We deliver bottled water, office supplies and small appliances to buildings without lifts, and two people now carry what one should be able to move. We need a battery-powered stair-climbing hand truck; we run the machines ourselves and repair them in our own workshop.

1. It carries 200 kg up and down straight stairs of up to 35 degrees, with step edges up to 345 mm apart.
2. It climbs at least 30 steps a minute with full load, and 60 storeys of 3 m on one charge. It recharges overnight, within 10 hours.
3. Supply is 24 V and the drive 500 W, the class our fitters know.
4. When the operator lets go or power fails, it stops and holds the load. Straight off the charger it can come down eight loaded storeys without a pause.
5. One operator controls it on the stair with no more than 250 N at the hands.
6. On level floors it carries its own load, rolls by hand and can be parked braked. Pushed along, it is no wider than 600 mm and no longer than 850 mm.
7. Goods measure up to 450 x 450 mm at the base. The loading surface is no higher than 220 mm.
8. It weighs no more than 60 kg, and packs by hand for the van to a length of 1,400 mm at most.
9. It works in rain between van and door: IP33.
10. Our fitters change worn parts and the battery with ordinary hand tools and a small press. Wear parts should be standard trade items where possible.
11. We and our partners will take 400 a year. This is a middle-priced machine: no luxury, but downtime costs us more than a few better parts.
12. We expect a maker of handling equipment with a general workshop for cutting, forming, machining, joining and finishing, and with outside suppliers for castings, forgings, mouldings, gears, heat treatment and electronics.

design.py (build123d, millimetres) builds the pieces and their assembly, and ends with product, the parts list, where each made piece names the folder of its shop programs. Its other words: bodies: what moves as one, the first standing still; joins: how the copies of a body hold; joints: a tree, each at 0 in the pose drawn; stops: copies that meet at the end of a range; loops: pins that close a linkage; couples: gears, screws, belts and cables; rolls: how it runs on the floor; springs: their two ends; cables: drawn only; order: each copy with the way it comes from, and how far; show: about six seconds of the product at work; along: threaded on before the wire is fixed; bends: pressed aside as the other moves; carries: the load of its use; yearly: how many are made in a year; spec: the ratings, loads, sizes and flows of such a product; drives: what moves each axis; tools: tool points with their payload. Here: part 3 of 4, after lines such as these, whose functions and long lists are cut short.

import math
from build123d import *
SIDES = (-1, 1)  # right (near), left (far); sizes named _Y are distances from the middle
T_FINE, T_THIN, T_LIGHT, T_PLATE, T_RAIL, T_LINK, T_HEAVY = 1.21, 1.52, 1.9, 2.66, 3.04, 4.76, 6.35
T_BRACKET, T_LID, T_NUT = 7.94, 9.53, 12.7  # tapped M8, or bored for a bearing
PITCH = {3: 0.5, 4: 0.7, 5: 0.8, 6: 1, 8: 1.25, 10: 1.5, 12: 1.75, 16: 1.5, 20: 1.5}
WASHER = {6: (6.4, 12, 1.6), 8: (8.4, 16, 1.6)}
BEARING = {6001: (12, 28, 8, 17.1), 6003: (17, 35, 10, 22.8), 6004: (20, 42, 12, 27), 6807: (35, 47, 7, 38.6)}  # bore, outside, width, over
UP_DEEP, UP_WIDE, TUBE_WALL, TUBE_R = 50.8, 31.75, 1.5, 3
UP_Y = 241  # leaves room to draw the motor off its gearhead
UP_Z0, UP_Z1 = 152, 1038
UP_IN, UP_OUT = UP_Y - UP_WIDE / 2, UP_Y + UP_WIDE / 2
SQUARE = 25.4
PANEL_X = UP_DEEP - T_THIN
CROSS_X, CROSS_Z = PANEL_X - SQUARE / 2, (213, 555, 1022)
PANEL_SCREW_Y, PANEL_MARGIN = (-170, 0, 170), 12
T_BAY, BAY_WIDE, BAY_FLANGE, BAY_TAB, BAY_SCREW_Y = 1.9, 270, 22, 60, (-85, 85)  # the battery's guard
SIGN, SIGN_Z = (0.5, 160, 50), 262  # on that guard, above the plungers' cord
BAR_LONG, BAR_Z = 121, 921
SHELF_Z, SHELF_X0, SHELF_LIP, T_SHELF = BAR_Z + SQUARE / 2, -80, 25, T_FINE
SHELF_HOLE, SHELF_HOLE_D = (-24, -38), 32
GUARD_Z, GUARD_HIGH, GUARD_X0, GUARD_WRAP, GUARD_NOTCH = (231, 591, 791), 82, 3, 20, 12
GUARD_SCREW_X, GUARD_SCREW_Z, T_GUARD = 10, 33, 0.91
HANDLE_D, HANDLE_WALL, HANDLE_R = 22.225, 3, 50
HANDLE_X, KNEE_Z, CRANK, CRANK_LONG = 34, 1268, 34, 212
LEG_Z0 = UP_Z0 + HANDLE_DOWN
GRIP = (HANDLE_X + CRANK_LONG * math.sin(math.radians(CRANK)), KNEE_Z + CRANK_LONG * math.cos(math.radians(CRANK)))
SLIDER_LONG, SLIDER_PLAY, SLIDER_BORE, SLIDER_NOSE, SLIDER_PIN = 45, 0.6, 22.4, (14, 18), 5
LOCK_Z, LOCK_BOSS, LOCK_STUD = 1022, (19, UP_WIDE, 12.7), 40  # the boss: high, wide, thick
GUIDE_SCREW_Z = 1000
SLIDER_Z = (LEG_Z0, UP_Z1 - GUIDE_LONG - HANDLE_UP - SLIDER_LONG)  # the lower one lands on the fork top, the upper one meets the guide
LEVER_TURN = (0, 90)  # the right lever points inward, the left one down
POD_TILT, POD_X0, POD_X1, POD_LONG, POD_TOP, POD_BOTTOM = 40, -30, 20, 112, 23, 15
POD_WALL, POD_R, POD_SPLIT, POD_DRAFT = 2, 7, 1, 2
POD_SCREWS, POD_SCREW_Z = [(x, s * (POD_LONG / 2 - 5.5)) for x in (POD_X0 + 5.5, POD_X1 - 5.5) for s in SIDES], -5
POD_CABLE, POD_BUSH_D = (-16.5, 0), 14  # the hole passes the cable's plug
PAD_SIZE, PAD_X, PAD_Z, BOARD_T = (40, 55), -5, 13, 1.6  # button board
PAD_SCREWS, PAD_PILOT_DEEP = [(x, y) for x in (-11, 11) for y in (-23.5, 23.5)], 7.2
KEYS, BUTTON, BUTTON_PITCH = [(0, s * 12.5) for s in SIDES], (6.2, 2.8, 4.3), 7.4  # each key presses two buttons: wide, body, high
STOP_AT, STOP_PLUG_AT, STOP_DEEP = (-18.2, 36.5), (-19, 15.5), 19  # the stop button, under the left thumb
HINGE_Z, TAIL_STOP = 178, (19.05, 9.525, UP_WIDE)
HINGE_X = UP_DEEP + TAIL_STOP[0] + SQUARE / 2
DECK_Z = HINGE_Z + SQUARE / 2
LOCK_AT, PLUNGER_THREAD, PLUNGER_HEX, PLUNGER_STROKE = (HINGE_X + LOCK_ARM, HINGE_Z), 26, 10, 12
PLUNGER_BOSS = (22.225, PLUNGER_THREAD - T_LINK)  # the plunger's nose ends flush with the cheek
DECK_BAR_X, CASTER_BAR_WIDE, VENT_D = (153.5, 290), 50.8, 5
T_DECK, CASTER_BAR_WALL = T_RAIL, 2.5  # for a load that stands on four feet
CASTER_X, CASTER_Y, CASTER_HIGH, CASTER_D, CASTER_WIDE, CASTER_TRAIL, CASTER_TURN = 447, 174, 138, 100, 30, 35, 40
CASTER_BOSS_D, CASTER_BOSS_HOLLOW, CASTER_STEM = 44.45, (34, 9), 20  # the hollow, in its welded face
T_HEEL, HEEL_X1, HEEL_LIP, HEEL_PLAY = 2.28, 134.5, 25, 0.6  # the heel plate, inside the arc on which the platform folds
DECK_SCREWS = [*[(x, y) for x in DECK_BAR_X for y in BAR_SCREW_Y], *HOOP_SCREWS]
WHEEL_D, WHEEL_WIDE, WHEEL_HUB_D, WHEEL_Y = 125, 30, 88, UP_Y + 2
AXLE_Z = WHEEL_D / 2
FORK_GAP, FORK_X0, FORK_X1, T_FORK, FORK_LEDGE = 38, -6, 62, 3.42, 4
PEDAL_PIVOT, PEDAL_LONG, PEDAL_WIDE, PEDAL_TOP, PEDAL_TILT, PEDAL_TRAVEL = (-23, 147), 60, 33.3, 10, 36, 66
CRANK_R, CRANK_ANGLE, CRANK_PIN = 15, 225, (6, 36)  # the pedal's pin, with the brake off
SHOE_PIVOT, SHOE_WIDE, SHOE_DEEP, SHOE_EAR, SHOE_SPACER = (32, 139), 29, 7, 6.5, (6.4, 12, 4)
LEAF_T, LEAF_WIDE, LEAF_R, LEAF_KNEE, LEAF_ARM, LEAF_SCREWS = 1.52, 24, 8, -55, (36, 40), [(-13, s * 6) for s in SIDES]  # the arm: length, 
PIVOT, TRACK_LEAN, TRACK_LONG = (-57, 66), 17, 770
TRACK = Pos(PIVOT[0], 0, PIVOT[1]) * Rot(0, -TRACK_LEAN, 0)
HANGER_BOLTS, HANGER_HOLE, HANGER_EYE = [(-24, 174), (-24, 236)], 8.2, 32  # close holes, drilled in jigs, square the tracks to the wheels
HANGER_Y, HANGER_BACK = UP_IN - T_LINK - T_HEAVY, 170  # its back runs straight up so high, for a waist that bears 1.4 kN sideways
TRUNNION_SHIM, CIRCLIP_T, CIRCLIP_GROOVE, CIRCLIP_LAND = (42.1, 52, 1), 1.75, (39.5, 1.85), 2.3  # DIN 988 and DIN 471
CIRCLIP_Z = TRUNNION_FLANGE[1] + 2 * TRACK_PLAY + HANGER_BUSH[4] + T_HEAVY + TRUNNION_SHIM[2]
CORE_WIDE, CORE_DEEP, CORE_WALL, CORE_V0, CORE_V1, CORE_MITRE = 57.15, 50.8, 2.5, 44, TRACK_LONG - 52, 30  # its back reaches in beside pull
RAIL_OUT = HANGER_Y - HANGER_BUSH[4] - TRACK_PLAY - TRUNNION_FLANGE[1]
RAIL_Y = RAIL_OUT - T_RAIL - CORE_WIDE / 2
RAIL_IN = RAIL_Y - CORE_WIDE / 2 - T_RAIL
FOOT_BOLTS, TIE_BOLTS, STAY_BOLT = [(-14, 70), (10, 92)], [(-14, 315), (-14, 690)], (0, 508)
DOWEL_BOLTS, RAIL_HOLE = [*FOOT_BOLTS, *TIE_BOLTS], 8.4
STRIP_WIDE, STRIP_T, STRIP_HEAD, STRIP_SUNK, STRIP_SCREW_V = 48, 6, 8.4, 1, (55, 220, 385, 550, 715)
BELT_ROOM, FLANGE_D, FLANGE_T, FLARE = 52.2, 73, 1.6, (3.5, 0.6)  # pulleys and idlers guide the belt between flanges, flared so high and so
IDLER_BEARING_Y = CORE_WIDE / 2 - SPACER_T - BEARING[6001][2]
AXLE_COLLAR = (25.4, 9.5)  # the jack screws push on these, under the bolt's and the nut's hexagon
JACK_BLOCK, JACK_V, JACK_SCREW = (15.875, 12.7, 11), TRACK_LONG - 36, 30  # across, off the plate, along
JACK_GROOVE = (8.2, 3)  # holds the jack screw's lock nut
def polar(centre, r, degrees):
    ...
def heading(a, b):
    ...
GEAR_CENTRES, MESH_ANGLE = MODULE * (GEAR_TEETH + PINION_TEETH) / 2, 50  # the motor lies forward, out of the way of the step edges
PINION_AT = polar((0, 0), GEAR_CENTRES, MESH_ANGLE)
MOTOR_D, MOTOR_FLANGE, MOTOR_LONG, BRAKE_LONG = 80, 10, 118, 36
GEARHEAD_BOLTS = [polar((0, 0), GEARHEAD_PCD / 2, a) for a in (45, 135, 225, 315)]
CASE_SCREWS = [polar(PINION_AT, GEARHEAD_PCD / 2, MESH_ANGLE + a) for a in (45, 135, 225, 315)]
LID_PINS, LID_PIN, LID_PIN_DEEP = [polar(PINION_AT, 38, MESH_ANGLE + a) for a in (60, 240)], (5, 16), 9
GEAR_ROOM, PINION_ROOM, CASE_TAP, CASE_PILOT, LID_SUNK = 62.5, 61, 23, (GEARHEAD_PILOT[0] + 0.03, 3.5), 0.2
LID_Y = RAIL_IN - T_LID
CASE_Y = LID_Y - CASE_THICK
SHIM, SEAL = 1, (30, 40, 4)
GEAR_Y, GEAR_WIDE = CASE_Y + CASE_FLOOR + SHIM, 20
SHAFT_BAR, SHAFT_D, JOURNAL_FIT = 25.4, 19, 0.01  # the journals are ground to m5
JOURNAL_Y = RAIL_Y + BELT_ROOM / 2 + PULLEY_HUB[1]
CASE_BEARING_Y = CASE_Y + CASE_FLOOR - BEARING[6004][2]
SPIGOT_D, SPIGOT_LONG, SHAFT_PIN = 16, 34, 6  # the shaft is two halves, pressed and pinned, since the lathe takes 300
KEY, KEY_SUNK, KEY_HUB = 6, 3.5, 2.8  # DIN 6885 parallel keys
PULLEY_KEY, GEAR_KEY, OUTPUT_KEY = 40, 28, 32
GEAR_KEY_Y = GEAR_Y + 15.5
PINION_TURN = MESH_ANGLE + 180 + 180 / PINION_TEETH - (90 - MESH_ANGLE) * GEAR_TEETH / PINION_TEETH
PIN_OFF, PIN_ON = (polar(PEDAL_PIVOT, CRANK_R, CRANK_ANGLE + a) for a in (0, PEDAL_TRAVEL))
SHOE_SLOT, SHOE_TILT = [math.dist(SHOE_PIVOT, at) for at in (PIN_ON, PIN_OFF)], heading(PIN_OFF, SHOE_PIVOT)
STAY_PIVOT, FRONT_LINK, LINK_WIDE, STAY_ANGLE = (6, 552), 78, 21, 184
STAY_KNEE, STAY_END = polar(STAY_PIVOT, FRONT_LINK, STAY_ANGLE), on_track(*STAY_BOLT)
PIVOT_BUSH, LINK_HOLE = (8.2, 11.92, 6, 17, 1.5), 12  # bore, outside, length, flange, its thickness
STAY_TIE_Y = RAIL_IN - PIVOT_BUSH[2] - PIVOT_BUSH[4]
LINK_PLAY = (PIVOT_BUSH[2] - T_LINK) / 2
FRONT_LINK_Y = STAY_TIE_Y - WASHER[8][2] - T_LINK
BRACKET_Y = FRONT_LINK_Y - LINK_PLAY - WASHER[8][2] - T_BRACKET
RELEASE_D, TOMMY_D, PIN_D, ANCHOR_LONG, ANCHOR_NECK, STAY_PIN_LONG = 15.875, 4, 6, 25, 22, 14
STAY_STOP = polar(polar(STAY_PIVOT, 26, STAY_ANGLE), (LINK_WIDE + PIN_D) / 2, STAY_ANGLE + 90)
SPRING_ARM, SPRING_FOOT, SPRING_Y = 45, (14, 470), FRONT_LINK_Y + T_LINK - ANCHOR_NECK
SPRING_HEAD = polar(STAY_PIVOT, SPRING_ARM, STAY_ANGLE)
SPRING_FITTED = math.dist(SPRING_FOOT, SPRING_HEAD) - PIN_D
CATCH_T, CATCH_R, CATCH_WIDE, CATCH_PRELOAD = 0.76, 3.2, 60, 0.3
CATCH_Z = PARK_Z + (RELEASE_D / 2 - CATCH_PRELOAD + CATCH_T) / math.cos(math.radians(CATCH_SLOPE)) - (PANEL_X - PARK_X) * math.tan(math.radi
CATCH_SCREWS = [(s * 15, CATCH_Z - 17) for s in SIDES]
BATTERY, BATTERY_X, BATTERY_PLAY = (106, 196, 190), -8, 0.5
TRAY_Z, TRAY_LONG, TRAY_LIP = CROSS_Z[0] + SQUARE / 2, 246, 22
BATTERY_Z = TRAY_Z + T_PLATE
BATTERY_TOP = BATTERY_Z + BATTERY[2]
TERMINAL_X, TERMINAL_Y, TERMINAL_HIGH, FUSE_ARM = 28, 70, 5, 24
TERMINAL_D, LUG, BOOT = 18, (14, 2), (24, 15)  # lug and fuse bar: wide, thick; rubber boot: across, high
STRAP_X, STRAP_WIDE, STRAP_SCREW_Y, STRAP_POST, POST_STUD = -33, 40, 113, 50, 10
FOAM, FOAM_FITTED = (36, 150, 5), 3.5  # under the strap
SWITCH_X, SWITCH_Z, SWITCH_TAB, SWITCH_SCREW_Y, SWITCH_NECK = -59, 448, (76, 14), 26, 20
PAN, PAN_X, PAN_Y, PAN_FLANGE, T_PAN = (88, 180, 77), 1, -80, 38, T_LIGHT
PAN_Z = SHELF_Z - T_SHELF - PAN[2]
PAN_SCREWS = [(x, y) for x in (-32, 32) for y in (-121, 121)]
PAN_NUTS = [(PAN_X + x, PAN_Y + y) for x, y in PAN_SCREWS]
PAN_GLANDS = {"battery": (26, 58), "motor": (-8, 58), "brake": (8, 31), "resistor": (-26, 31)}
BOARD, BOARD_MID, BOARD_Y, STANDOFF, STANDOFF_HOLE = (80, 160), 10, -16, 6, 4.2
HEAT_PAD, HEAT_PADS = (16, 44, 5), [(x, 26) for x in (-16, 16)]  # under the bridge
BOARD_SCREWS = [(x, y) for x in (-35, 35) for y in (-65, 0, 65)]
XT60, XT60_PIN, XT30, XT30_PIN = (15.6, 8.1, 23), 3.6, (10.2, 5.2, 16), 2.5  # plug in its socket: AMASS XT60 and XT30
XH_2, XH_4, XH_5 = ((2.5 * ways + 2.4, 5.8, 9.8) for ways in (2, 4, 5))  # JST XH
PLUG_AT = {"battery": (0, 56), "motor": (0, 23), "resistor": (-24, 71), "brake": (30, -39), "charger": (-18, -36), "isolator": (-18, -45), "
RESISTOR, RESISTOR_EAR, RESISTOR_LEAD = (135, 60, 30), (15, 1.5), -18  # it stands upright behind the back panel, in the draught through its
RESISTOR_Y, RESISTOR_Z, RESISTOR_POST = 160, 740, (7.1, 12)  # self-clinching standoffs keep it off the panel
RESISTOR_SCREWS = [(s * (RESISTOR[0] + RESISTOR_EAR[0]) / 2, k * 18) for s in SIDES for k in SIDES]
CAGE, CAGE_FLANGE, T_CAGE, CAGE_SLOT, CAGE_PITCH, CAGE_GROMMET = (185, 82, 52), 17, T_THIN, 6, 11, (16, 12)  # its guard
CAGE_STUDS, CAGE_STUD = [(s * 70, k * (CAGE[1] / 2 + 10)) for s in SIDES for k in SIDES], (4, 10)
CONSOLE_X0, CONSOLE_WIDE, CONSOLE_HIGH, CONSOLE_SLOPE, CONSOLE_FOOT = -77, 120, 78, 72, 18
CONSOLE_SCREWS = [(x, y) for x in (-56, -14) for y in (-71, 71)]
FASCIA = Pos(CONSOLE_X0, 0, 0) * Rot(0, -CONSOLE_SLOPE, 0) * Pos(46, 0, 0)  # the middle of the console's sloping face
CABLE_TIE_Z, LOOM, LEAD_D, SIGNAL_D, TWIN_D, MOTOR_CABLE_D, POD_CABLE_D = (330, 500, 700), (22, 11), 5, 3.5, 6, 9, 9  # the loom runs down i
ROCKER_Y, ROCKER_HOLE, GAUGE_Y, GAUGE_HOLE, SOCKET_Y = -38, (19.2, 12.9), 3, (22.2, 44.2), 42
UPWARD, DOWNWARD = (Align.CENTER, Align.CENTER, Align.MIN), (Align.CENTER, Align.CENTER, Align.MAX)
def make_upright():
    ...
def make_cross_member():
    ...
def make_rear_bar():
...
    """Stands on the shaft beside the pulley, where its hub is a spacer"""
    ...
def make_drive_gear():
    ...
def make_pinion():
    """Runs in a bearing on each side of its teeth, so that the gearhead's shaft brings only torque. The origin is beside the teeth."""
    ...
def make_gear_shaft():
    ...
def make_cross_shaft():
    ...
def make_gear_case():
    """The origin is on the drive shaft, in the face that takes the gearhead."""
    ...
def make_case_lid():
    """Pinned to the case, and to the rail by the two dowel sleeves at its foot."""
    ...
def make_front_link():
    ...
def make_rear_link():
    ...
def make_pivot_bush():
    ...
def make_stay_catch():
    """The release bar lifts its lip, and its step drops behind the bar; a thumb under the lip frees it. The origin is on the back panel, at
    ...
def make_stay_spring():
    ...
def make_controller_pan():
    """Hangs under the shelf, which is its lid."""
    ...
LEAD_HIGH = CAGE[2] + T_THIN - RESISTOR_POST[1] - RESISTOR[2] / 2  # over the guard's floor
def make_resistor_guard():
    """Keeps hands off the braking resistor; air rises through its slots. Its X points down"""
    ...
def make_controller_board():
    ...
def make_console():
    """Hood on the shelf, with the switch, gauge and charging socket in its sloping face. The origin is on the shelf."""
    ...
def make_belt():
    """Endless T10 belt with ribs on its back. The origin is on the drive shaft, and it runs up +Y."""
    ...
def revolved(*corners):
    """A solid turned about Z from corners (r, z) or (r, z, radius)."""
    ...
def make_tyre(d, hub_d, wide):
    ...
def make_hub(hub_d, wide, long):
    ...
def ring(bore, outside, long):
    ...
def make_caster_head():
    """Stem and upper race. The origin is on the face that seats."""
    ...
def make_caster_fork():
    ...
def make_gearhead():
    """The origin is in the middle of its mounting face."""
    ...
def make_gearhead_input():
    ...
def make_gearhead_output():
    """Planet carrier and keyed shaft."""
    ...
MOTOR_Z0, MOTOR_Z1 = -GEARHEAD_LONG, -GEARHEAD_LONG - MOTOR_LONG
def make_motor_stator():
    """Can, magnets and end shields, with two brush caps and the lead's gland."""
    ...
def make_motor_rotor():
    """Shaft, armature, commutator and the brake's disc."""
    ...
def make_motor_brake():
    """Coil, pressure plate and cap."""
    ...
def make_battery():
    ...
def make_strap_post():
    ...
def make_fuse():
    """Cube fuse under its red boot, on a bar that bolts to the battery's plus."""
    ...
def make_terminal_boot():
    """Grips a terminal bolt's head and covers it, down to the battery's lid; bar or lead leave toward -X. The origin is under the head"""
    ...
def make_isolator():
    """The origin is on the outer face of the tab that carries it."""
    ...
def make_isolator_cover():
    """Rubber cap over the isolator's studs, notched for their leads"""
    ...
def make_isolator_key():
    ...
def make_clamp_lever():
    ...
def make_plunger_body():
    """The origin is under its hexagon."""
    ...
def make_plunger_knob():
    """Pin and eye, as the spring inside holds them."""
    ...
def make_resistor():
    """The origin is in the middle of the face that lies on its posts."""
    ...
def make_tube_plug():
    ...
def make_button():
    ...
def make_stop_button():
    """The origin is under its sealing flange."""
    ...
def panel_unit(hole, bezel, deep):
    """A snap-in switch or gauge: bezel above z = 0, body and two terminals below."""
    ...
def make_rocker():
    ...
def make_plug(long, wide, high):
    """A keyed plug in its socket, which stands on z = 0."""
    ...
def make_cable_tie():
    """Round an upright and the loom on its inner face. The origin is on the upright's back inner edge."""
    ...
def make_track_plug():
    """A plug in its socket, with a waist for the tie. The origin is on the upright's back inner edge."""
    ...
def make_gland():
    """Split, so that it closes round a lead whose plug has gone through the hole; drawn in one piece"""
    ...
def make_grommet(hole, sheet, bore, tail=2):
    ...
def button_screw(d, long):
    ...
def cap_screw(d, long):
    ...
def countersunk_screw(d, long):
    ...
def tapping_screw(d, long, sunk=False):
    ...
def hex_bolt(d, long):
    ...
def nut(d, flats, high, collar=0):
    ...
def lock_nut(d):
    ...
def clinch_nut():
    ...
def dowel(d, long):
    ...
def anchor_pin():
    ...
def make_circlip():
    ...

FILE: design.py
def parallel_key(long):
    with BuildPart() as key:
        with BuildSketch(Plane.YZ.offset(SHAFT_D / 2 - KEY_SUNK)):
            SlotOverall(long, KEY, rotation=90)
        extrude(amount=KEY)
    return key.part


def inner_ring(number):
    """With its raceway."""
    bore, _, wide, over = BEARING[number]
    r, mid = over / 2, wide / 2
    return revolved((bore / 2, 0, 0.6), (r, 0), (r, mid - 1), (r - 0.5, mid - 1), (r - 0.5, mid + 1), (r, mid + 1), (r, wide), (bore / 2, wide, 0.6))


def outer_ring(number):
    bore, outside, wide, over = BEARING[number]
    r0, r1, r2, mid = over / 2 + 0.1, outside / 2 - 0.18 * (outside - bore), outside / 2, wide / 2
    balls = [(r0, mid + 0.95), (r0 - 0.5, mid + 0.95), (r0 - 0.5, mid - 0.95), (r0, mid - 0.95)]
    return revolved((r0, 0.3), (r1, 0.3), (r1, 0), (r2, 0, 0.6), (r2, wide, 0.6), (r1, wide), (r1, wide - 0.3), (r0, wide - 0.3), *balls)


# ---------------------------------------------------------------- placing


def across(at, y, way):
    """At (x, z) and y, with the piece's Z along +Y (way 1) or -Y (way -1)."""
    return Pos(at[0], y, at[1]) * Rot(-90 * way, 0, 0)


def outward(at, s, y):
    return across(at, s * y, s)


def inward(at, s, y):
    return across(at, s * y, -s)


def flat(s, y, t, at=(0, 0), turn=0):
    """A plate drawn as seen from the right, lying from y to y + t on side s."""
    return across(at, y + t if s > 0 else -y, -1) * Rot(0, 0, turn)


def facing(x, y, z, way):
    """With the piece's Z along +X (way 1) or -X (way -1)."""
    return Pos(x, y, z) * Rot(0, 90 * way, 0)


ORIGIN = (0, 0)
POD = Pos(GRIP[0], 0, GRIP[1]) * Rot(0, -POD_TILT, 0)
MOTOR = TRACK * outward(PINION_AT, -1, CASE_Y) * Rot(0, 0, MESH_ANGLE)
PINION = TRACK * outward(PINION_AT, -1, GEAR_Y) * Rot(0, 0, PINION_TURN)
PAN_PLACE, CONSOLE_PLACE = Pos(PAN_X, PAN_Y, PAN_Z), Pos(0, 0, SHELF_Z)
RESISTOR_PLACE, CAGE_PLACE = (facing(x, RESISTOR_Y, RESISTOR_Z, 1) for x in (UP_DEEP - RESISTOR_POST[1], PANEL_X - CAGE[2]))
LEAD_IN_CAGE = CAGE_PLACE * facing(-CAGE[0] / 2, RESISTOR_LEAD, LEAD_HIGH, -1)
CASTERS = [Pos(CASTER_X, s * CASTER_Y, CASTER_HIGH) * Rot(0, 0, CASTER_TURN) for s in SIDES]
CASTER_AXLES = [place * across((-CASTER_TRAIL, CASTER_D / 2 - CASTER_HIGH), 0, 1) for place in CASTERS]
GLANDS = {**{name: PAN_PLACE * across(at, PAN[1] / 2, 1) for name, at in PAN_GLANDS.items()}, "pod": CONSOLE_PLACE * Pos(*SHELF_HOLE, CONSOLE_HIGH)}
IDLER_AT, HINGE_AT, AXLE_AT = (0, TRACK_LONG), (HINGE_X, HINGE_Z), (0, AXLE_Z)
FORK_HALF = FORK_GAP / 2 + T_FORK
SPRING_ANGLE = heading(SPRING_FOOT, SPRING_HEAD)
SPRING_ENDS = [polar(SPRING_FOOT, PIN_D / 2 + k * SPRING_FITTED, SPRING_ANGLE) for k in (0, 1)]
JACK_Y = [s * y for s in SIDES for y in (RAIL_OUT + JACK_BLOCK[1] / 2, RAIL_IN - JACK_BLOCK[1] / 2)]
FLIP = Rot(180, 0, 0)
SHOES = [Pos(SHOE_PIVOT[0], s * WHEEL_Y, SHOE_PIVOT[1]) * Rot(0, -SHOE_TILT, 0) for s in SIDES]
PLUNGERS = [inward(LOCK_AT, s, UP_IN - T_LINK - PLUNGER_BOSS[1]) for s in SIDES]
PINION_BEARINGS = [PINION * Pos(0, 0, z) for z in (-SHIM - BEARING[6807][2], GEAR_WIDE + SHIM)]
TERMINALS = [Pos(TERMINAL_X, s * TERMINAL_Y, BATTERY_TOP + TERMINAL_HIGH + LUG[1]) * Rot(0, 0, turn) for s, turn in zip(SIDES, (0, -90))]


def shaft(s, y):
    """On the drive shaft, facing out, keyway up the track."""
    return TRACK * outward(ORIGIN, s, y) * Rot(0, 0, -90 * s)


def on_board(x, y):
    return PAN_PLACE * Pos(x, BOARD_Y + y, STANDOFF + BOARD_T)


def copies(piece, places):
    return [place * piece for place in places]


if __name__ == "__main__":
    washer_8, pivot_bush, panel_screw = ring(*WASHER[8]), make_pivot_bush(), tapping_screw(4.2, 9.5)
    assembly = Compound(children=[
        # frame
        *copies(make_upright(), [Pos(UP_DEEP / 2, s * UP_Y, UP_Z0) for s in SIDES]),  # Upright
        *copies(make_cross_member(), [Pos(CROSS_X, 0, z) for z in CROSS_Z]),  # Cross member
        *copies(make_rear_bar(), [facing(0, s * (UP_IN + SQUARE / 2), BAR_Z, -1) for s in SIDES]),  # Rear bar
        *copies(make_tube_plug(), [facing(-BAR_LONG, s * (UP_IN + SQUARE / 2), BAR_Z, -1) for s in SIDES]),  # Tube plug
        *copies(make_lock_boss(), [facing(0, s * UP_Y, LOCK_Z, -1) for s in SIDES]),  # Lock boss
        *copies(make_plunger_boss(), [inward(LOCK_AT, s, UP_IN - T_LINK) for s in SIDES]),  # Plunger boss
        Pos(0, 0, SHELF_Z) * make_shelf(),  # Shelf-1
        *copies(clinch_nut(), [*[Pos(*at, SHELF_Z) for at in PAN_NUTS], *[Pos(*at, SHELF_Z - T_SHELF) * FLIP for at in CONSOLE_SCREWS]]),  # Clinch nut
        *copies(make_outer_cheek(), [flat(s, UP_OUT, T_LINK) for s in SIDES]),  # Outer cheek
        *copies(make_inner_cheek(), [flat(s, UP_IN - T_LINK, T_LINK) for s in SIDES]),  # Inner cheek
        *copies(make_tail_stop(), [Pos(UP_DEEP, s * UP_Y, DECK_Z) for s in SIDES]),  # Tail stop
        *copies(make_fork_top(), [Pos(0, s * WHEEL_Y, UP_Z0 - T_LINK) for s in SIDES]),  # Fork top
        *copies(make_fork_cheek(), [flat(s, y, T_FORK, AXLE_AT) for s in SIDES for y in (WHEEL_Y + FORK_GAP / 2, WHEEL_Y - FORK_HALF)]),  # Fork cheek

        *copies(make_stay_bracket(), [flat(s, BRACKET_Y, T_BRACKET) for s in SIDES]),  # Stay bracket
        Pos(BATTERY_X, 0, TRAY_Z) * make_battery_tray(),  # Battery tray-1
        facing(PANEL_X, 0, (CROSS_Z[1] + CROSS_Z[2]) / 2, 1) * make_back_panel(),  # Back panel-1
        *copies(panel_screw, [facing(UP_DEEP, y, z, 1) for z in CROSS_Z[1:] for y in PANEL_SCREW_Y]),  # Panel screw
        Pos(PANEL_X, 0, (CROSS_Z[0] + CROSS_Z[1]) / 2) * make_battery_guard(),  # Battery guard-1
        Pos(PANEL_X + T_BAY, 0, SIGN_Z) * Box(*SIGN, align=(Align.MIN, Align.CENTER, Align.CENTER)),  # Fold sign-1
        *copies(panel_screw, [facing(PANEL_X + T_BAY, y, z, 1) for z in CROSS_Z[:2] for y in BAY_SCREW_Y]),  # Panel screw
        make_heel_plate(),  # Heel plate-1
        *copies(panel_screw, [facing(PANEL_X + T_HEEL, y, CROSS_Z[0], 1) for y in PANEL_SCREW_Y]),  # Panel screw
        Pos(PANEL_X, 0, CATCH_Z) * make_stay_catch(),  # Stay catch-1
        *copies(button_screw(4, 8), [facing(UP_DEEP, y, z, 1) for y, z in CATCH_SCREWS]),  # Catch screw
        *copies(lock_nut(4), [facing(PANEL_X - CATCH_T, y, z, -1) for y, z in CATCH_SCREWS]),  # Catch nut
        *copies(make_corner_guard(), [Pos(UP_DEEP, s * UP_OUT, z) * Rot(90 + 90 * s, 0, 0) for s in SIDES for z in GUARD_Z]),  # Corner guard
        *copies(tapping_screw(3.5, 6.5), [outward((GUARD_SCREW_X, z + k * GUARD_SCREW_Z), s, UP_OUT + T_GUARD) for s in SIDES for z in GUARD_Z for k in SIDES]),  # Guard screw
        # rear wheels
        *copies(make_tyre(WHEEL_D, WHEEL_HUB_D, WHEEL_WIDE), [outward(AXLE_AT, s, WHEEL_Y) for s in SIDES]),  # Wheel tyre
        *copies(make_hub(WHEEL_HUB_D, WHEEL_WIDE, FORK_GAP - 2), [outward(AXLE_AT, s, WHEEL_Y) for s in SIDES]),  # Wheel hub
        *copies(ring(10.2, 15, FORK_GAP), [outward(AXLE_AT, s, WHEEL_Y - FORK_GAP / 2) for s in SIDES]),  # Wheel sleeve
        *copies(button_screw(10, 60), [outward(AXLE_AT, s, WHEEL_Y + FORK_HALF) for s in SIDES]),  # Axle bolt
        *copies(lock_nut(10), [inward(AXLE_AT, s, WHEEL_Y - FORK_HALF) for s in SIDES]),  # Axle nut
        *copies(make_brake_pedal(), [Pos(PEDAL_PIVOT[0], s * WHEEL_Y, PEDAL_PIVOT[1]) * Rot(0, PEDAL_TILT, 0) for s in SIDES]),  # Brake pedal
        *copies(dowel(*CRANK_PIN), [outward(PIN_OFF, s, WHEEL_Y - CRANK_PIN[1] / 2) for s in SIDES]),  # Pedal pin
        *copies(make_brake_shoe(), SHOES),  # Brake shoe
        *copies(make_brake_leaf(), SHOES),  # Brake leaf
        *copies(button_screw(4, 10), [place * Pos(*at, -SHOE_DEEP - LEAF_T) * FLIP for place in SHOES for at in LEAF_SCREWS]),  # Leaf screw
        *copies(lock_nut(4), [place * Pos(*at, T_LIGHT - SHOE_DEEP) for place in SHOES for at in LEAF_SCREWS]),  # Leaf nut
        *copies(ring(*SHOE_SPACER), [across(SHOE_PIVOT, s * WHEEL_Y + k * FORK_GAP / 2, -k) for s in SIDES for k in SIDES]),  # Shoe spacer
        *copies(ring(6.4, 12, 0.5), [across(PEDAL_PIVOT, s * WHEEL_Y + k * PEDAL_WIDE / 2, k) for s in SIDES for k in SIDES]),  # Pedal washer
        *copies(ring(*WASHER[6]), [across(PEDAL_PIVOT, s * WHEEL_Y + k * FORK_GAP / 2, -k) for s in SIDES for k in SIDES]),  # Pedal shim
        *copies(button_screw(6, 55), [outward(at, s, WHEEL_Y + FORK_HALF) for at in (PEDAL_PIVOT, SHOE_PIVOT) for s in SIDES]),  # Pedal bolt
        *copies(lock_nut(6), [inward(at, s, WHEEL_Y - FORK_HALF) for at in (PEDAL_PIVOT, SHOE_PIVOT) for s in SIDES]),  # Pedal nut
        # handle
        Pos(HANDLE_X, 0, LEG_Z0) * make_handle(),  # Handle-1
        *copies(make_handle_guide(), [Pos(UP_DEEP / 2, s * UP_Y, UP_Z1) for s in SIDES]),  # Handle guide
        *copies(make_handle_slider(), [Pos(UP_DEEP / 2, s * UP_Y, z) for z in SLIDER_Z for s in SIDES]),  # Handle slider
        *copies(dowel(SLIDER_PIN, 28), [outward((HANDLE_X, z + SLIDER_LONG / 2), s, UP_Y - 14) for z in SLIDER_Z for s in SIDES]),  # Slider pin
        *copies(tapping_screw(4.2, 13), [facing(0, s * UP_Y, GUIDE_SCREW_Z, -1) for s in SIDES]),  # Guide screw
        *copies(make_clamp_lever(), [facing(HANDLE_X - HANDLE_D / 2 - LOCK_STUD, s * UP_Y, LOCK_Z, -1) * Rot(0, 0, 90 + a) for s, a in zip(SIDES, LEVER_TURN)]),  # Clamp lever
        POD * make_pod_top(),  # Pod top-1
        POD * make_pod_bottom(),  # Pod bottom-1
        *copies(tapping_screw(2.9, 16), [POD * Pos(x, y, POD_SCREW_Z) * FLIP for x, y in POD_SCREWS]),  # Pod screw
        POD * Pos(PAD_X, 0, PAD_Z) * make_button_board(),  # Button board-1
        *copies(tapping_screw(2.9, 8), [POD * Pos(x, y, PAD_Z) * FLIP for x, y in PAD_SCREWS]),  # Button board screw
        *copies(make_button(), [POD * Pos(x, y + k * BUTTON_PITCH / 2, PAD_Z + BOARD_T) for x, y in KEYS for k in SIDES]),  # Button
        *copies(make_key(), [POD * Pos(*at, PAD_Z + BOARD_T) for at in KEYS]),  # Key
        *copies(make_pod_gasket(), [POD, POD * FLIP]),  # Pod gasket
        POD * Pos(*STOP_AT, POD_TOP) * make_stop_button(),  # Stop button-1
        POD * Pos(*STOP_AT, POD_TOP - POD_WALL) * FLIP * Rot(0, 0, 90) * nut(12, 14, 2.5),  # Stop nut-1
        POD * Pos(*POD_CABLE, POD_WALL - POD_BOTTOM) * make_grommet(POD_BUSH_D, POD_WALL, 9, 14),  # Cable bush-1
        # platform
        Pos(HINGE_X, 0, HINGE_Z) * make_platform_hoop(),  # Platform hoop-1
        *copies(make_deck_bar(), [Pos(x, 0, HINGE_Z) for x in DECK_BAR_X]),  # Deck bar
        Pos(CASTER_X, 0, HINGE_Z) * make_caster_bar(),  # Caster bar-1
        Pos(0, 0, DECK_Z) * make_deck(),  # Deck-1
        *copies(tapping_screw(4.2, 13, sunk=True), [Pos(x, y, DECK_Z + T_DECK) for x, y in DECK_SCREWS]),  # Deck screw
        *copies(make_hinge_end(), [Pos(HINGE_X, s * UP_Y, HINGE_Z) for s in SIDES]),  # Hinge end
        *copies(make_lock_sector(), [flat(s, UP_Y - SQUARE / 2, T_HEAVY, HINGE_AT) for s in SIDES]),  # Lock sector
        *copies(make_hinge_bush(), [across(HINGE_AT, -UP_Y + k * SQUARE / 2, -k) for k in SIDES]),  # Hinge bush
        *copies(make_hinge_sleeve(), [across(HINGE_AT, UP_Y + k * SQUARE / 2, -k) for k in SIDES]),  # Hinge sleeve
        *copies(button_screw(10, 55), [outward(HINGE_AT, s, UP_OUT + T_LINK) for s in SIDES]),  # Hinge bolt
        *copies(lock_nut(10), [inward(HINGE_AT, s, UP_IN - T_LINK) for s in SIDES]),  # Hinge nut
        *copies(make_plunger_body(), PLUNGERS),  # Plunger body
        *copies(make_plunger_knob(), PLUNGERS),  # Plunger knob
        *copies(make_caster_boss(), [Pos(CASTER_X, s * CASTER_Y, CASTER_HIGH + CASTER_BOSS_HIGH) * FLIP for s in SIDES]),  # Caster boss
        *copies(make_caster_head(), CASTERS),  # Caster head
        *copies(make_caster_fork(), CASTERS),  # Caster fork
        *copies(make_hub(68, CASTER_WIDE, 36), CASTER_AXLES),  # Caster hub
        *copies(make_tyre(CASTER_D, 68, CASTER_WIDE), CASTER_AXLES),  # Caster tyre
        # track frame
        *copies(make_hanger(), [flat(s, HANGER_Y, T_HEAVY) for s in SIDES]),  # Hanger
        *copies(make_hanger_bush(), [outward(PIVOT, s, HANGER_Y) for s in SIDES]),  # Hanger bush
        *copies(button_screw(8, 22), [inward(at, s, HANGER_Y) for s in SIDES for at in HANGER_BOLTS]),  # Hanger screw
        *copies(lock_nut(8), [outward(at, s, UP_IN) for s in SIDES for at in HANGER_BOLTS]),  # Hanger nut
        *copies(make_inner_plate(), [TRACK * flat(s, RAIL_IN, T_RAIL) for s in SIDES]),  # Inner plate
        TRACK * flat(-1, RAIL_OUT - T_RAIL, T_RAIL) * make_right_plate(),  # Right plate-1
        TRACK * flat(1, RAIL_OUT - T_RAIL, T_RAIL) * make_left_plate(),  # Left plate-1
        *copies(make_jack_block(), [TRACK * Pos(0, y, JACK_V) for y in JACK_Y]),  # Jack block
        *copies(cap_screw(5, JACK_SCREW), [TRACK * Pos(0, y, TRACK_LONG - AXLE_COLLAR[0] / 2 - JACK_SCREW) * FLIP for y in JACK_Y]),  # Jack screw
        *copies(lock_nut(5), [TRACK * Pos(0, y, JACK_V + JACK_BLOCK[2] - JACK_GROOVE[1]) * Rot(0, 0, 90) for y in JACK_Y]),  # Jack nut
        *copies(make_rail_core(), [TRACK * Pos(0, s * RAIL_Y, 0) for s in SIDES]),  # Rail core
        *copies(make_slide_strip(), [TRACK * facing(-CORE_DEEP / 2, s * RAIL_Y, 0, -1) for s in SIDES]),  # Slide strip
        *copies(make_crush_sleeve(), [TRACK * across(STAY_BOLT, s * RAIL_Y + CORE_WIDE / 2, -1) for s in SIDES]),  # Crush sleeve
        *copies(make_dowel_sleeve(), [TRACK * outward(at, s, RAIL_IN + T_RAIL) for s in SIDES for at in DOWEL_BOLTS]),  # Dowel sleeve
        *copies(tapping_screw(4.2, 13, sunk=True), [TRACK * facing(STRIP_SUNK - CORE_DEEP / 2 - STRIP_T, s * RAIL_Y, v, -1) for s in SIDES for v in STRIP_SCREW_V]),  # Strip screw
        *copies(make_track_tie(), [TRACK * across(at, 0, 1) for at in TIE_BOLTS]),  # Track tie
        TRACK * across(STAY_BOLT, 0, 1) * make_stay_tie(),  # Stay tie-1
        *copies(button_screw(8, 90), [TRACK * outward(at, s, RAIL_OUT) for s in SIDES for at in (*TIE_BOLTS, STAY_BOLT)]),  # Rail screw
        *copies(button_screw(8, 90), [TRACK * outward(at, -1, RAIL_OUT) for at in FOOT_BOLTS]),  # Foot screw
        *copies(button_screw(8, 80), [TRACK * outward(at, 1, RAIL_OUT) for at in FOOT_BOLTS]),  # Nut plate screw
        TRACK * flat(1, RAIL_IN - T_NUT, T_NUT) * make_nut_plate(),  # Nut plate-1
        *copies(make_trunnion(), [TRACK * outward(ORIGIN, s, RAIL_OUT) for s in SIDES]),  # Trunnion
        *copies(countersunk_screw(4, 8), [TRACK * inward(at, s, RAIL_OUT - T_RAIL) for s in SIDES for at in TRUNNION_SCREWS]),  # Trunnion screw
        *copies(ring(*TRUNNION_SHIM), [TRACK * inward(ORIGIN, s, RAIL_OUT + CIRCLIP_Z) for s in SIDES]),  # Trunnion shim
        *copies(make_circlip(), [TRACK * outward(ORIGIN, s, RAIL_OUT + CIRCLIP_Z) for s in SIDES]),  # Trunnion circlip
        *copies(make_belt(), [TRACK * across(ORIGIN, s * RAIL_Y, -1) for s in SIDES]),  # Belt
        # idlers
        *copies(make_idler(), [TRACK * outward(IDLER_AT, s, RAIL_Y) for s in SIDES]),  # Idler
        *copies(outer_ring(6001), [TRACK * across(IDLER_AT, s * RAIL_Y + k * IDLER_BEARING_Y, k) for s in SIDES for k in SIDES]),  # Idler bearing outer
        *copies(inner_ring(6001), [TRACK * across(IDLER_AT, s * RAIL_Y + k * IDLER_BEARING_Y, k) for s in SIDES for k in SIDES]),  # Idler bearing inner
        *copies(make_idler_sleeve(), [TRACK * outward(IDLER_AT, s, RAIL_Y - IDLER_BEARING_Y) for s in SIDES]),  # Idler sleeve
        *copies(make_idler_spacer(), [TRACK * across(IDLER_AT, s * RAIL_Y + k * CORE_WIDE / 2, -k) for s in SIDES for k in SIDES]),  # Idler spacer
        *copies(make_axle_collar(), [TRACK * across(IDLER_AT, s * RAIL_Y + k * (RAIL_OUT - RAIL_Y), k) for s in SIDES for k in SIDES]),  # Axle collar
        *copies(hex_bolt(12, 100), [TRACK * inward(IDLER_AT, s, RAIL_IN - AXLE_COLLAR[1]) for s in SIDES]),  # Idler bolt
        *copies(lock_nut(12), [TRACK * outward(IDLER_AT, s, RAIL_OUT + AXLE_COLLAR[1]) for s in SIDES]),  # Idler nut
        # drive
        shaft(-1, 0) * make_gear_shaft(),  # Gear shaft-1
        shaft(1, 0) * make_cross_shaft(),  # Cross shaft-1
        TRACK * Pos(0, SPIGOT_LONG / 2, -12) * dowel(SHAFT_PIN, 24),  # Shaft pin-1
        *copies(make_drive_pulley(), [shaft(s, RAIL_Y - BELT_ROOM / 2) for s in SIDES]),  # Drive pulley
        *copies(make_pulley_flange(), [TRACK * across(ORIGIN, s * RAIL_Y + k * BELT_ROOM / 2, k) for s in SIDES for k in SIDES]),  # Pulley flange
        *copies(parallel_key(PULLEY_KEY), [shaft(s, RAIL_Y) for s in SIDES]),  # Pulley key
        shaft(-1, GEAR_KEY_Y) * parallel_key(GEAR_KEY),  # Gear key-1
        shaft(-1, GEAR_Y) * make_drive_gear(),  # Drive gear-1
        shaft(-1, GEAR_Y - SHIM) * ring(20.1, 28, SHIM),  # Gear shim-1
        *copies(ring(17.1, 24, SHIM), [shaft(s, JOURNAL_Y) for s in SIDES]),  # End shim
        *copies(inner_ring(6003), [shaft(s, JOURNAL_Y + SHIM) for s in SIDES]),  # End bearing inner
        *copies(outer_ring(6003), [shaft(s, JOURNAL_Y + SHIM) for s in SIDES]),  # End bearing outer
        shaft(-1, CASE_BEARING_Y) * inner_ring(6004),  # Case bearing inner-1
        shaft(-1, CASE_BEARING_Y) * outer_ring(6004),  # Case bearing outer-1
        TRACK * outward(ORIGIN, -1, CASE_Y) * make_gear_case(),  # Gear case-1
        TRACK * outward(ORIGIN, -1, LID_Y) * make_case_lid(),  # Case lid-1
        *copies(countersunk_screw(6, 20), [TRACK * outward(at, -1, RAIL_IN - LID_SUNK) for at in CASE_SCREWS]),  # Lid screw
        *copies(dowel(*LID_PIN), [TRACK * outward(at, -1, LID_Y - LID_PIN_DEEP) for at in LID_PINS]),  # Lid pin
        shaft(-1, LID_Y) * ring(*SEAL),  # Shaft seal-1
        PINION * make_pinion(),  # Pinion-1
        *copies(inner_ring(6807), PINION_BEARINGS),  # Pinion bearing inner
        *copies(outer_ring(6807), PINION_BEARINGS),  # Pinion bearing outer
        MOTOR * make_gearhead(),  # Gearhead-1
        MOTOR * make_gearhead_input(),  # Gearhead input-1
        MOTOR * Rot(0, 0, PINION_TURN - MESH_ANGLE) * make_gearhead_output(),  # Gearhead output-1
        MOTOR * make_motor_stator(),  # Motor stator-1
        MOTOR * make_motor_rotor(),  # Motor rotor-1
        MOTOR * make_motor_brake(),  # Motor brake-1
        *copies(cap_screw(6, 100), [MOTOR * Pos(u, v, MOTOR_Z0 - MOTOR_FLANGE) * FLIP for u, v in GEARHEAD_BOLTS]),  # Motor screw
        # stays
        *copies(make_front_link(), [flat(s, FRONT_LINK_Y, T_LINK, STAY_PIVOT, STAY_ANGLE) for s in SIDES]),  # Front link
        *copies(make_rear_link(), [flat(s, STAY_TIE_Y + LINK_PLAY, T_LINK, STAY_KNEE, heading(STAY_KNEE, STAY_END)) for s in SIDES]),  # Rear link
        across(STAY_KNEE, 0, 1) * make_release_bar(),  # Release bar-1
        *copies(pivot_bush, [inward(STAY_PIVOT, s, FRONT_LINK_Y + T_LINK + LINK_PLAY) for s in SIDES]),  # Pivot bush
        *copies(pivot_bush, [inward(at, s, RAIL_IN - PIVOT_BUSH[4]) for at in (STAY_KNEE, STAY_END) for s in SIDES]),  # Pivot bush
        *copies(washer_8, [outward(STAY_PIVOT, s, BRACKET_Y + T_BRACKET) for s in SIDES]),  # Stay washer
        *copies(washer_8, [outward(STAY_KNEE, s, FRONT_LINK_Y + T_LINK) for s in SIDES]),  # Stay washer
        *copies(button_screw(8, 16), [outward(STAY_PIVOT, s, FRONT_LINK_Y + T_LINK + LINK_PLAY + PIVOT_BUSH[4]) for s in SIDES]),  # Stay screw
        *copies(button_screw(8, 30), [outward(STAY_KNEE, s, RAIL_IN) for s in SIDES]),  # Knee screw
        *copies(dowel(PIN_D, STAY_PIN_LONG), [outward(STAY_STOP, s, BRACKET_Y) for s in SIDES]),  # Stay stop
        *copies(anchor_pin(), [inward(at, s, SPRING_Y + ANCHOR_NECK) for at in (SPRING_FOOT, SPRING_HEAD) for s in SIDES]),  # Spring anchor
        *copies(make_stay_spring(), [Pos(SPRING_ENDS[0][0], s * SPRING_Y, SPRING_ENDS[0][1]) * Rot(0, 90 - SPRING_ANGLE, 0) for s in SIDES]),  # Stay spring
        # battery
        Pos(BATTERY_X, 0, BATTERY_Z) * make_battery(),  # Battery-1
        Pos(STRAP_X, 0, BATTERY_Z) * make_battery_strap(),  # Battery strap-1
        *copies(make_strap_post(), [Pos(STRAP_X, s * STRAP_SCREW_Y, BATTERY_Z) for s in SIDES]),  # Strap post
        *copies(lock_nut(5), [Pos(STRAP_X, s * STRAP_SCREW_Y, TRAY_Z) * FLIP for s in SIDES]),  # Post nut
        Pos(STRAP_X, 0, BATTERY_TOP + FOAM_FITTED) * Box(*FOAM, align=DOWNWARD),  # Strap foam-1
        *copies(button_screw(5, 10), [Pos(STRAP_X, s * STRAP_SCREW_Y, BATTERY_Z + STRAP_POST + T_LIGHT) for s in SIDES]),  # Strap screw
        Pos(TERMINAL_X, -TERMINAL_Y, BATTERY_TOP + TERMINAL_HIGH) * make_fuse(),  # Fuse-1
        Pos(TERMINAL_X, TERMINAL_Y, BATTERY_TOP + TERMINAL_HIGH) * ring(6.4, *LUG),  # Minus lug-1
        *copies(hex_bolt(6, 12), TERMINALS),  # Terminal bolt
        *copies(make_terminal_boot(), TERMINALS),  # Terminal boot
        facing(SWITCH_X, 0, SWITCH_Z, -1) * make_isolator(),  # Isolator-1
        facing(SWITCH_X, 0, SWITCH_Z, -1) * make_isolator_key(),  # Isolator key-1
        facing(SWITCH_X, 0, SWITCH_Z, -1) * make_isolator_cover(),  # Isolator cover-1
        *copies(button_screw(4, 8), [facing(SWITCH_X, s * SWITCH_SCREW_Y, SWITCH_Z, -1) for s in SIDES]),  # Isolator screw
        *copies(make_cable_tie(), [Pos(0, UP_IN, z) for z in CABLE_TIE_Z]),  # Cable tie
        Pos(0, UP_IN, CABLE_TIE_Z[0]) * make_track_plug(),  # Track plug-1
        # controller and console
        PAN_PLACE * make_controller_pan(),  # Controller pan-1
        *copies(button_screw(4, 6), [PAN_PLACE * Pos(x, y, PAN[2] - T_PAN) * FLIP for x, y in PAN_SCREWS]),  # Pan screw
        *copies(ring(3, STANDOFF_HOLE, STANDOFF), [PAN_PLACE * Pos(x, y + BOARD_Y) for x, y in BOARD_SCREWS]),  # Standoff
        PAN_PLACE * Pos(0, BOARD_Y, STANDOFF) * make_controller_board(),  # Controller board-1
        *copies(Box(*HEAT_PAD, align=UPWARD), [PAN_PLACE * Pos(x, y + BOARD_Y, T_PAN) for x, y in HEAT_PADS]),  # Heat pad
        *copies(cap_screw(3, 6), [on_board(*at) for at in BOARD_SCREWS]),  # Board screw
        *copies(make_plug(*XT60), [on_board(*PLUG_AT[name]) for name in ("battery", "motor")]),  # Power plug
        on_board(*PLUG_AT["resistor"]) * make_plug(*XT30),  # Resistor plug-1
        *copies(make_plug(*XH_2), [on_board(*PLUG_AT[name]) for name in ("brake", "charger", "isolator")]),  # Small plug
        *copies(make_plug(*XH_4), [on_board(*PLUG_AT["console"]), POD * Pos(*STOP_PLUG_AT, PAD_Z) * FLIP * Rot(0, 0, 90)]),  # Signal plug
        *copies(make_plug(*XH_5), [on_board(*PLUG_AT["pod"]), POD * Pos(*POD_CABLE, PAD_Z) * FLIP * Rot(0, 0, 90)]),  # Pod plug
        *copies(make_gland(), GLANDS.values()),  # Cable gland
        *copies(nut(20, 26, 6), [place * Pos(0, 0, -(T_PAN if name in PAN_GLANDS else T_THIN)) * FLIP for name, place in GLANDS.items()]),  # Gland nut
        RESISTOR_PLACE * make_resistor(),  # Braking resistor-1
        *copies(ring(4, *RESISTOR_POST), [RESISTOR_PLACE * Pos(*at, RESISTOR_POST[1]) * FLIP for at in RESISTOR_SCREWS]),  # Resistor post
        *copies(button_screw(4, 6), [RESISTOR_PLACE * Pos(*at, -RESISTOR_EAR[1]) * FLIP for at in RESISTOR_SCREWS]),  # Resistor screw
        CAGE_PLACE * make_resistor_guard(),  # Resistor guard-1

        *copies(Cylinder(CAGE_STUD[0] / 2, CAGE_STUD[1], align=UPWARD), [CAGE_PLACE * Pos(*at, CAGE[2] + T_THIN) * FLIP for at in CAGE_STUDS]),  # Guard stud
        *copies(lock_nut(4), [CAGE_PLACE * Pos(*at, CAGE[2] - T_CAGE) * FLIP for at in CAGE_STUDS]),  # Guard nut
        LEAD_IN_CAGE * make_grommet(CAGE_GROMMET[0], T_CAGE, CAGE_GROMMET[1]),  # Guard grommet-1
        Pos(*SHELF_HOLE, SHELF_Z) * make_grommet(SHELF_HOLE_D, T_SHELF, 26),  # Shelf grommet-1
        CONSOLE_PLACE * make_console(),  # Console-1
        *copies(button_screw(4, 6), [CONSOLE_PLACE * Pos(x, y, T_THIN) for x, y in CONSOLE_SCREWS]),  # Console screw
        CONSOLE_PLACE * FASCIA * Pos(0, ROCKER_Y) * make_rocker(),  # Power switch-1
        CONSOLE_PLACE * FASCIA * Pos(0, GAUGE_Y) * panel_unit(GAUGE_HOLE, (26, 48), 14),  # Charge gauge-1
        CONSOLE_PLACE * FASCIA * Pos(0, SOCKET_Y) * revolved((0, -13), (3.25, -13), (3.25, -8), (4, -8), (4, 0), (5, 0), (5, 2), (2.8, 2), (2.8, -7), (0, -7)),  # Charging socket-1
        CONSOLE_PLACE * FASCIA * Pos(0, SOCKET_Y, -T_THIN) * FLIP * nut(8, 13, 4),  # Socket nut-1
    ])


# ---------------------------------------------------------------- product


def made(name, material, finish, **more):
    return {name: {"folder": name.lower().replace(" ", "_"), "material": material, "finish": finish, **more}}


def bought(what, finish, material, grams, **more):
    return {"bought": what, "finish": finish, "material": material, "grams": grams, **more}


def thread(male, d, z0, z1, at=(0, 0)):
    return {"male": male, "d": d, "pitch": PITCH[d], "from": [*at, z0], "to": [*at, z1]}


def c(piece, *numbers):
    """The names of these copies."""
    return [f"{piece}-{n}" for n in numbers]


def first(piece, count):
    return c(piece, *range(1, count + 1))


def xyz(at, y=0):
    return [at[0], y, at[1]]


def way_of(place, local=(0, 0, 1)):
    return list((place * Pos(*local)).position - place.position)


def point_of(place, *local):
    return list((place * Pos(*local)).position)


def put(what, way=None, travel=60):
    step = {"put": [what] if isinstance(what, str) else what}
    return {**step, "from": list(way), "travel": travel} if way else step


def put_by(what, *moves):
    return {"put": [what] if isinstance(what, str) else what, "path": [[k * far for k in way] for way, far in moves]}


def group(name, *steps):
    return {"group": name, "steps": list(steps)}


def hinge(name, on, moves, at, axis=(0, 1, 0), **more):
    return {"name": name, "type": "hinge", "on": on, "moves": moves, "at": at, "axis": list(axis), **more}


STEEL, STRONG_STEEL, BLACK, ZINC, ALLOY, ACETAL = "mild steel S235", "structural steel S355", "black paint", "zinc steel", "aluminium 6061-T6", "acetal (POM)"
DC_MOTOR, GEARBOX = "permanent-magnet DC motor 24 V 500 W 3000 rpm with spring-applied brake 24 V 12 W 4 N m", "planetary gearbox, two stages, 50:1, 80 mm frame, 90 N m rated, 150 peak"
WHEEL, CASTER = "polyurethane wheel 125 x 30 with ball bearings, 200 kg", "swivel caster 100 x 30, M12 stem, polyurethane, 120 kg"
ISOLATOR = "sealed battery isolator switch IP66 48 V 100 A with key and auxiliary contact"
PLUNGER, THIN_BEARING = "indexing plunger M16 x 1.5, pin 10 x 12, sprung, with pull eye, no rest position", "sealed ball bearing 6807-2RS, 35 x 47 x 7"
SUNK_SCREW = bought("countersunk tapping screw ISO 7050 ST4.2 x 13", ZINC, "steel", 1, threads=[{"male": True, "d": 4.2, "pitch": -1.4, "from": [0, 0, -2.1], "to": [0, 0, -13]}])
FRONT, BACK, UP, DOWN, LEFT, RIGHT = (1, 0, 0), (-1, 0, 0), (0, 0, 1), (0, 0, -1), (0, 1, 0), (0, -1, 0)
TRACK_UP, TRACK_DOWN, TRACK_BACK, POD_UP, POD_DOWN = way_of(TRACK), way_of(TRACK, DOWN), way_of(TRACK, BACK), way_of(POD), way_of(POD, DOWN)
SHOE_UP, SHOE_DOWN = way_of(SHOES[0]), way_of(SHOES[0], DOWN)
HANDS = [(1, -1, "right", RIGHT, LEFT), (2, 1, "left", LEFT, RIGHT)]  # copy number, side, name, outward, inward
LEVER_BACK_OFF, LEVER_OUT = 90, 30 * 360
LEVERS, KNOBS, PEDALS = (("right " + name, "left " + name) for name in ("lever", "knob", "pedal"))
DECK_BARS, PINION_RINGS = [*first("Deck bar", 2), "Caster bar-1"], [[f"Pinion bearing {ring}-{k}" for ring in ("outer", "inner")] for k in (1, 2)]
SHAFTS, BOARD_PLUGS = ["Gear shaft-1", "Cross shaft-1"], [*first("Power plug", 2), "Resistor plug-1", *first("Small plug", 3), "Signal plug-1", "Pod plug-1"]
POD_PLUGS, STOP_BUTTON = ["Signal plug-2", "Pod plug-2"], "sealed emergency stop button IP65, 12 mm bush, latching, 2 break contacts, 24 V 1 A, with its nut"

pieces = {
    **made("Upright", STEEL, BLACK), **made("Cross member", STEEL, BLACK), **made("Rear bar", STEEL, BLACK), **made("Lock boss", STEEL, BLACK), **made("Plunger boss", STEEL, BLACK),
    **made("Shelf", STEEL, BLACK), **made("Outer cheek", STEEL, BLACK), **made("Inner cheek", STRONG_STEEL, BLACK), **made("Tail stop", STEEL, BLACK),
    **made("Fork top", STRONG_STEEL, BLACK), **made("Fork cheek", STRONG_STEEL, BLACK), **made("Stay bracket", STEEL, BLACK), **made("Battery tray", STEEL, BLACK), **made("Battery strap", "aluminium 5052-H32", BLACK),
    **made("Back panel", "aluminium 5052-H32", "grey paint"), **made("Battery guard", "aluminium 5052-H32", BLACK), **made("Corner guard", "stainless steel 304", "stainless steel"),
    **made("Brake pedal", STEEL, "dark grey paint"), **made("Brake shoe", STEEL, ZINC), **made("Brake leaf", "spring steel", "blackened steel"),
    **made("Handle", STRONG_STEEL, "chrome"), **made("Handle guide", ACETAL, "black plastic"), **made("Handle slider", ACETAL, "black plastic"),
    **made("Pod top", "ABS", "black plastic"), **made("Pod bottom", "ABS", "black plastic"), **made("Button board", "FR4", "green"),
    **made("Pod gasket", "rubber EPDM", "black rubber"), **made("Key", "silicone", "dark grey rubber"),
    **made("Platform hoop", STRONG_STEEL, BLACK), **made("Deck bar", STRONG_STEEL, BLACK), **made("Caster bar", STRONG_STEEL, BLACK), **made("Deck", ALLOY, BLACK),
    **made("Hinge end", STRONG_STEEL, BLACK), **made("Lock sector", STEEL, BLACK), **made("Caster boss", STEEL, BLACK),
    **made("Hinge bush", "phosphor bronze", "bronze"), **made("Hinge sleeve", "phosphor bronze", "bronze"), **made("Heel plate", "aluminium 5052-H32", BLACK),
    **made("Hanger", STRONG_STEEL, BLACK), **made("Hanger bush", ACETAL, "black plastic"),
    **made("Inner plate", ALLOY, BLACK), **made("Right plate", ALLOY, BLACK), **made("Left plate", ALLOY, BLACK), **made("Crush sleeve", ALLOY, "aluminium"),
    **made("Dowel sleeve", ALLOY, "aluminium"), **made("Axle collar", "free-cutting steel 11SMnPb30", ZINC),
    **made("Jack block", ALLOY, BLACK), **made("Nut plate", STEEL, ZINC), **made("Rail core", "aluminium 6063-T6", "black anodised aluminium"),
    **made("Slide strip", "HDPE", "black plastic"), **made("Track tie", ALLOY, "black anodised aluminium"), **made("Stay tie", ALLOY, "black anodised aluminium"),
    **made("Trunnion", "free-cutting steel 11SMnPb30", ZINC), **made("Idler", ACETAL, "white plastic"),
    **made("Idler sleeve", "free-cutting steel 11SMnPb30", ZINC), **made("Idler spacer", "free-cutting steel 11SMnPb30", ZINC),
    **made("Gear shaft", "steel C45", ZINC), **made("Cross shaft", "steel C45", ZINC), **made("Drive pulley", ALLOY, "aluminium"), **made("Pulley flange", ALLOY, "aluminium"),
    **made("Drive gear", "case-hardening steel 16MnCr5", "steel"), **made("Pinion", "case-hardening steel 16MnCr5", "steel"),
    **made("Gear case", ALLOY, "black anodised aluminium"), **made("Case lid", ALLOY, "black anodised aluminium"),
    **made("Front link", STEEL, BLACK), **made("Rear link", STEEL, BLACK), **made("Release bar", ALLOY, "black anodised aluminium"),
    **made("Pivot bush", "phosphor bronze", "bronze"), **made("Stay spring", "stainless steel 304", "stainless steel"),
    **made("Stay catch", "stainless spring steel 301", "stainless steel", flexible=True),
    **made("Controller pan", "aluminium 5052-H32", "#59613f paint"), **made("Controller board", "FR4", "green"), **made("Resistor guard", "aluminium 5052-H32", BLACK),
    **made("Console", "aluminium 5052-H32", "#23261f paint"),
    **{name: {"bought": what} for name, what in {
        "Panel screw": "TAPPING 4.2x9.5", "Guard screw": "TAPPING 3.5x6.5", "Guide screw": "TAPPING 4.2x13",
        "Pod screw": "TAPPING 2.9x16", "Button board screw": "TAPPING 2.9x8", "Slider pin": "ISO2338 5x28", "Shaft pin": "ISO2338 6x24",
        "Axle nut": "ISO7040 M10", "Pedal pin": "ISO2338 6x36", "Pedal washer": "DIN137 M6", "Pedal shim": "ISO7089 M6", "Pedal bolt": "ISO7380 M6x55", "Pedal nut": "ISO7040 M6",
        "Hinge nut": "ISO7040 M10", "Hanger nut": "ISO7040 M8", "Clinch nut": "CLINCH M4", "Post nut": "ISO7040 M5", "Catch screw": "ISO7380 M4x8", "Catch nut": "ISO10511 M4",
        "Leaf screw": "ISO7380 M4x10", "Leaf nut": "ISO10511 M4", "Jack screw": "ISO4762 M5x30", "Jack nut": "ISO7040 M5", "Trunnion screw": "ISO10642 M4x8",
        "Idler bearing outer": "BEARING 6001", "Idler bearing inner": "BEARING 6001", "Idler nut": "ISO7040 M12",
        "End bearing outer": "BEARING 6003", "End bearing inner": "BEARING 6003", "Case bearing outer": "BEARING 6004", "Case bearing inner": "BEARING 6004",
        "Lid screw": "ISO10642 M6x20", "Lid pin": "ISO2338 5x16", "Motor screw": "ISO4762 M6x100", "Stay washer": "ISO7089 M8", "Knee screw": "ISO7380 M8x30", "Stay stop": "ISO2338 6x14",
        "Strap screw": "ISO7380 M5x10", "Terminal bolt": "ISO4017 M6x12", "Isolator screw": "ISO7380 M4x8", "Pan screw": "ISO7380 M4x6", "Console screw": "ISO7380 M4x6",
        "Resistor screw": "ISO7380 M4x6", "Resistor post": "STANDOFF M4x12", "Guard stud": "STUD M4x10", "Guard nut": "ISO10511 M4",
        "Standoff": "STANDOFF M3x6", "Board screw": "ISO4762 M3x6", "Charging socket": "JACK 5.5x2.1", "Socket nut": "ISO4035 M8x1"}.items()},
    "Axle bolt": {"bought": "ISO7380 M10x60", "finish": ZINC}, "Hinge bolt": {"bought": "ISO7380 M10x55", "finish": ZINC}, "Stay screw": {"bought": "ISO7380 M8x16", "finish": ZINC},
    "Hanger screw": {"bought": "ISO7380 M8x22", "finish": ZINC},
    "Rail screw": {"bought": "ISO7380 M8x90", "finish": "blackened steel"}, "Nut plate screw": {"bought": "ISO7380 M8x80", "finish": "blackened steel"},
    "Foot screw": {"bought": "ISO7380 M8x90", "finish": "blackened steel"},
    "Strip screw": SUNK_SCREW, "Deck screw": SUNK_SCREW,
    "Idler bolt": bought("hexagon bolt ISO 4014 M12 x 100", ZINC, "steel", 103, threads=[thread(True, 12, -70, -100)]),
    "Shoe spacer": bought("nylon spacer 6.4 x 12 x 4", "black plastic", "PA6", 1),
    "Pinion bearing inner": bought(THIN_BEARING, "steel", "steel", 11), "Pinion bearing outer": bought(THIN_BEARING, "steel", "steel", 19),
    "Tube plug": bought("ribbed plug for 25.4 mm square tube", "black plastic", "LDPE", 3),
    "Wheel tyre": bought(WHEEL, "#c8303a plastic", "TPU", 210), "Wheel hub": bought(WHEEL, "black plastic", "PA6", 200), "Wheel sleeve": bought(WHEEL, ZINC, "steel", 30),
    "Caster head": bought(CASTER, ZINC, "steel", 150, threads=[thread(True, 12, 0, CASTER_STEM)]), "Caster fork": bought(CASTER, ZINC, "steel", 330),
    "Caster hub": bought(CASTER, "black plastic", "PA6", 120), "Caster tyre": bought(CASTER, "#c8303a plastic", "TPU", 140),
    "Clamp lever": bought("adjustable clamping lever 63, stud M8 x 40", "#e0552b paint", "zinc", 85, threads=[thread(True, 8, 0, -LOCK_STUD)]),
    "Plunger body": bought(PLUNGER, "blackened steel", "steel", 45, threads=[thread(True, 16, 0, -PLUNGER_THREAD)]), "Plunger knob": bought(PLUNGER, "blackened steel", "steel", 35),
    "Button": bought("sealed tactile push button IP67 6.2 x 6.2 x 4.3, 32 V 50 mA", "dark grey plastic", "PA6", 0.3),
    "Stop button": bought(STOP_BUTTON, "#c0283c plastic", "PA6", 8, threads=[{**thread(True, 12, 0, -8), "pitch": 0.75}]),
    "Stop nut": bought(STOP_BUTTON, "nickel", "brass", 1, threads=[{**thread(False, 12, 0, 2.5), "pitch": 0.75}]),
    "Cable bush": bought("split strain-relief bush for 9 mm cable", "black rubber", "rubber", 2),
    "Belt": bought("endless corded rubber track belt T10 x 1760 x 50, fabric-faced teeth, ribbed back", "black rubber", "rubber", 930),
    "Pulley key": bought("parallel key DIN 6885 A 6 x 6 x 40", "steel", "steel", 11), "Gear key": bought("parallel key DIN 6885 A 6 x 6 x 28", "steel", "steel", 8),
    "Gear shim": bought("shim ring DIN 988 20 x 28 x 1", "steel", "steel", 2), "End shim": bought("shim ring DIN 988 17 x 24 x 1", "steel", "steel", 2),
    "Trunnion shim": bought("shim ring DIN 988 42 x 52 x 1", ZINC, "steel", 6), "Trunnion circlip": bought("circlip DIN 471 42 x 1.75", ZINC, "spring steel", 7, flexible=True),
    "Shaft seal": bought("lip seal 30 x 40 x 4 NBR", "black rubber", "rubber NBR", 4),
    "Gearhead": bought(GEARBOX, "dark grey paint", "steel", 1320), "Gearhead input": bought(GEARBOX, "steel", "steel", 30), "Gearhead output": bought(GEARBOX, "steel", "steel", 750),
    "Motor stator": bought(DC_MOTOR, "dark grey paint", "steel", 1900), "Motor rotor": bought(DC_MOTOR, "copper", "steel", 1300), "Motor brake": bought(DC_MOTOR, "dark grey paint", "steel", 750),
    "Spring anchor": bought("grooved pin with neck DIN 1469 6 x 25", ZINC, "steel", 5),
    "Battery": bought("sealed LiFePO4 battery IP65 25.6 V 20 Ah with protection board and thermistor, 60 A", "black plastic", "ABS", 4800,
                      threads=[thread(False, 6, BATTERY[2] + TERMINAL_HIGH, BATTERY[2] + TERMINAL_HIGH - 14, (TERMINAL_X - BATTERY_X, s * TERMINAL_Y)) for s in SIDES]),
    "Fuse": bought("battery terminal fuse 58 V 40 A on its holder, with boot", "#c0283c plastic", "copper", 45),
    "Strap post": bought("hexagon spacer M5 x 50, male and female", ZINC, "steel", 20, threads=[thread(True, 5, 0, -POST_STUD), thread(False, 5, STRAP_POST, STRAP_POST - 12)]),
    "Strap foam": bought("self-adhesive EPDM foam strip 36 x 5, 150 long", "black rubber", "foam", 4),
    "Fold sign": bought("self-adhesive printed aluminium sign 160 x 50 x 0.5: Lay the truck on its tracks before you fold the platform", "#e8c020 paint", "aluminium", 11),
    "Minus lug": bought("cable lug M6, 4 mm2", "tin", "copper", 2), "Terminal boot": bought("insulating boot for an M6 battery terminal", "black rubber", "rubber", 4),
    "Isolator cover": bought("insulating cap for the isolator's studs", "black rubber", "rubber", 9),
    "Braking resistor": bought("sealed aluminium-clad braking resistor 3.3 ohm 200 W, 165 x 60 x 30, with 150 C thermostat and thermal fuse in series, 15 A", "aluminium", "aluminium", 460),
    "Guard grommet": bought("open silicone grommet 16 x 12", "black rubber", "silicone", 1),
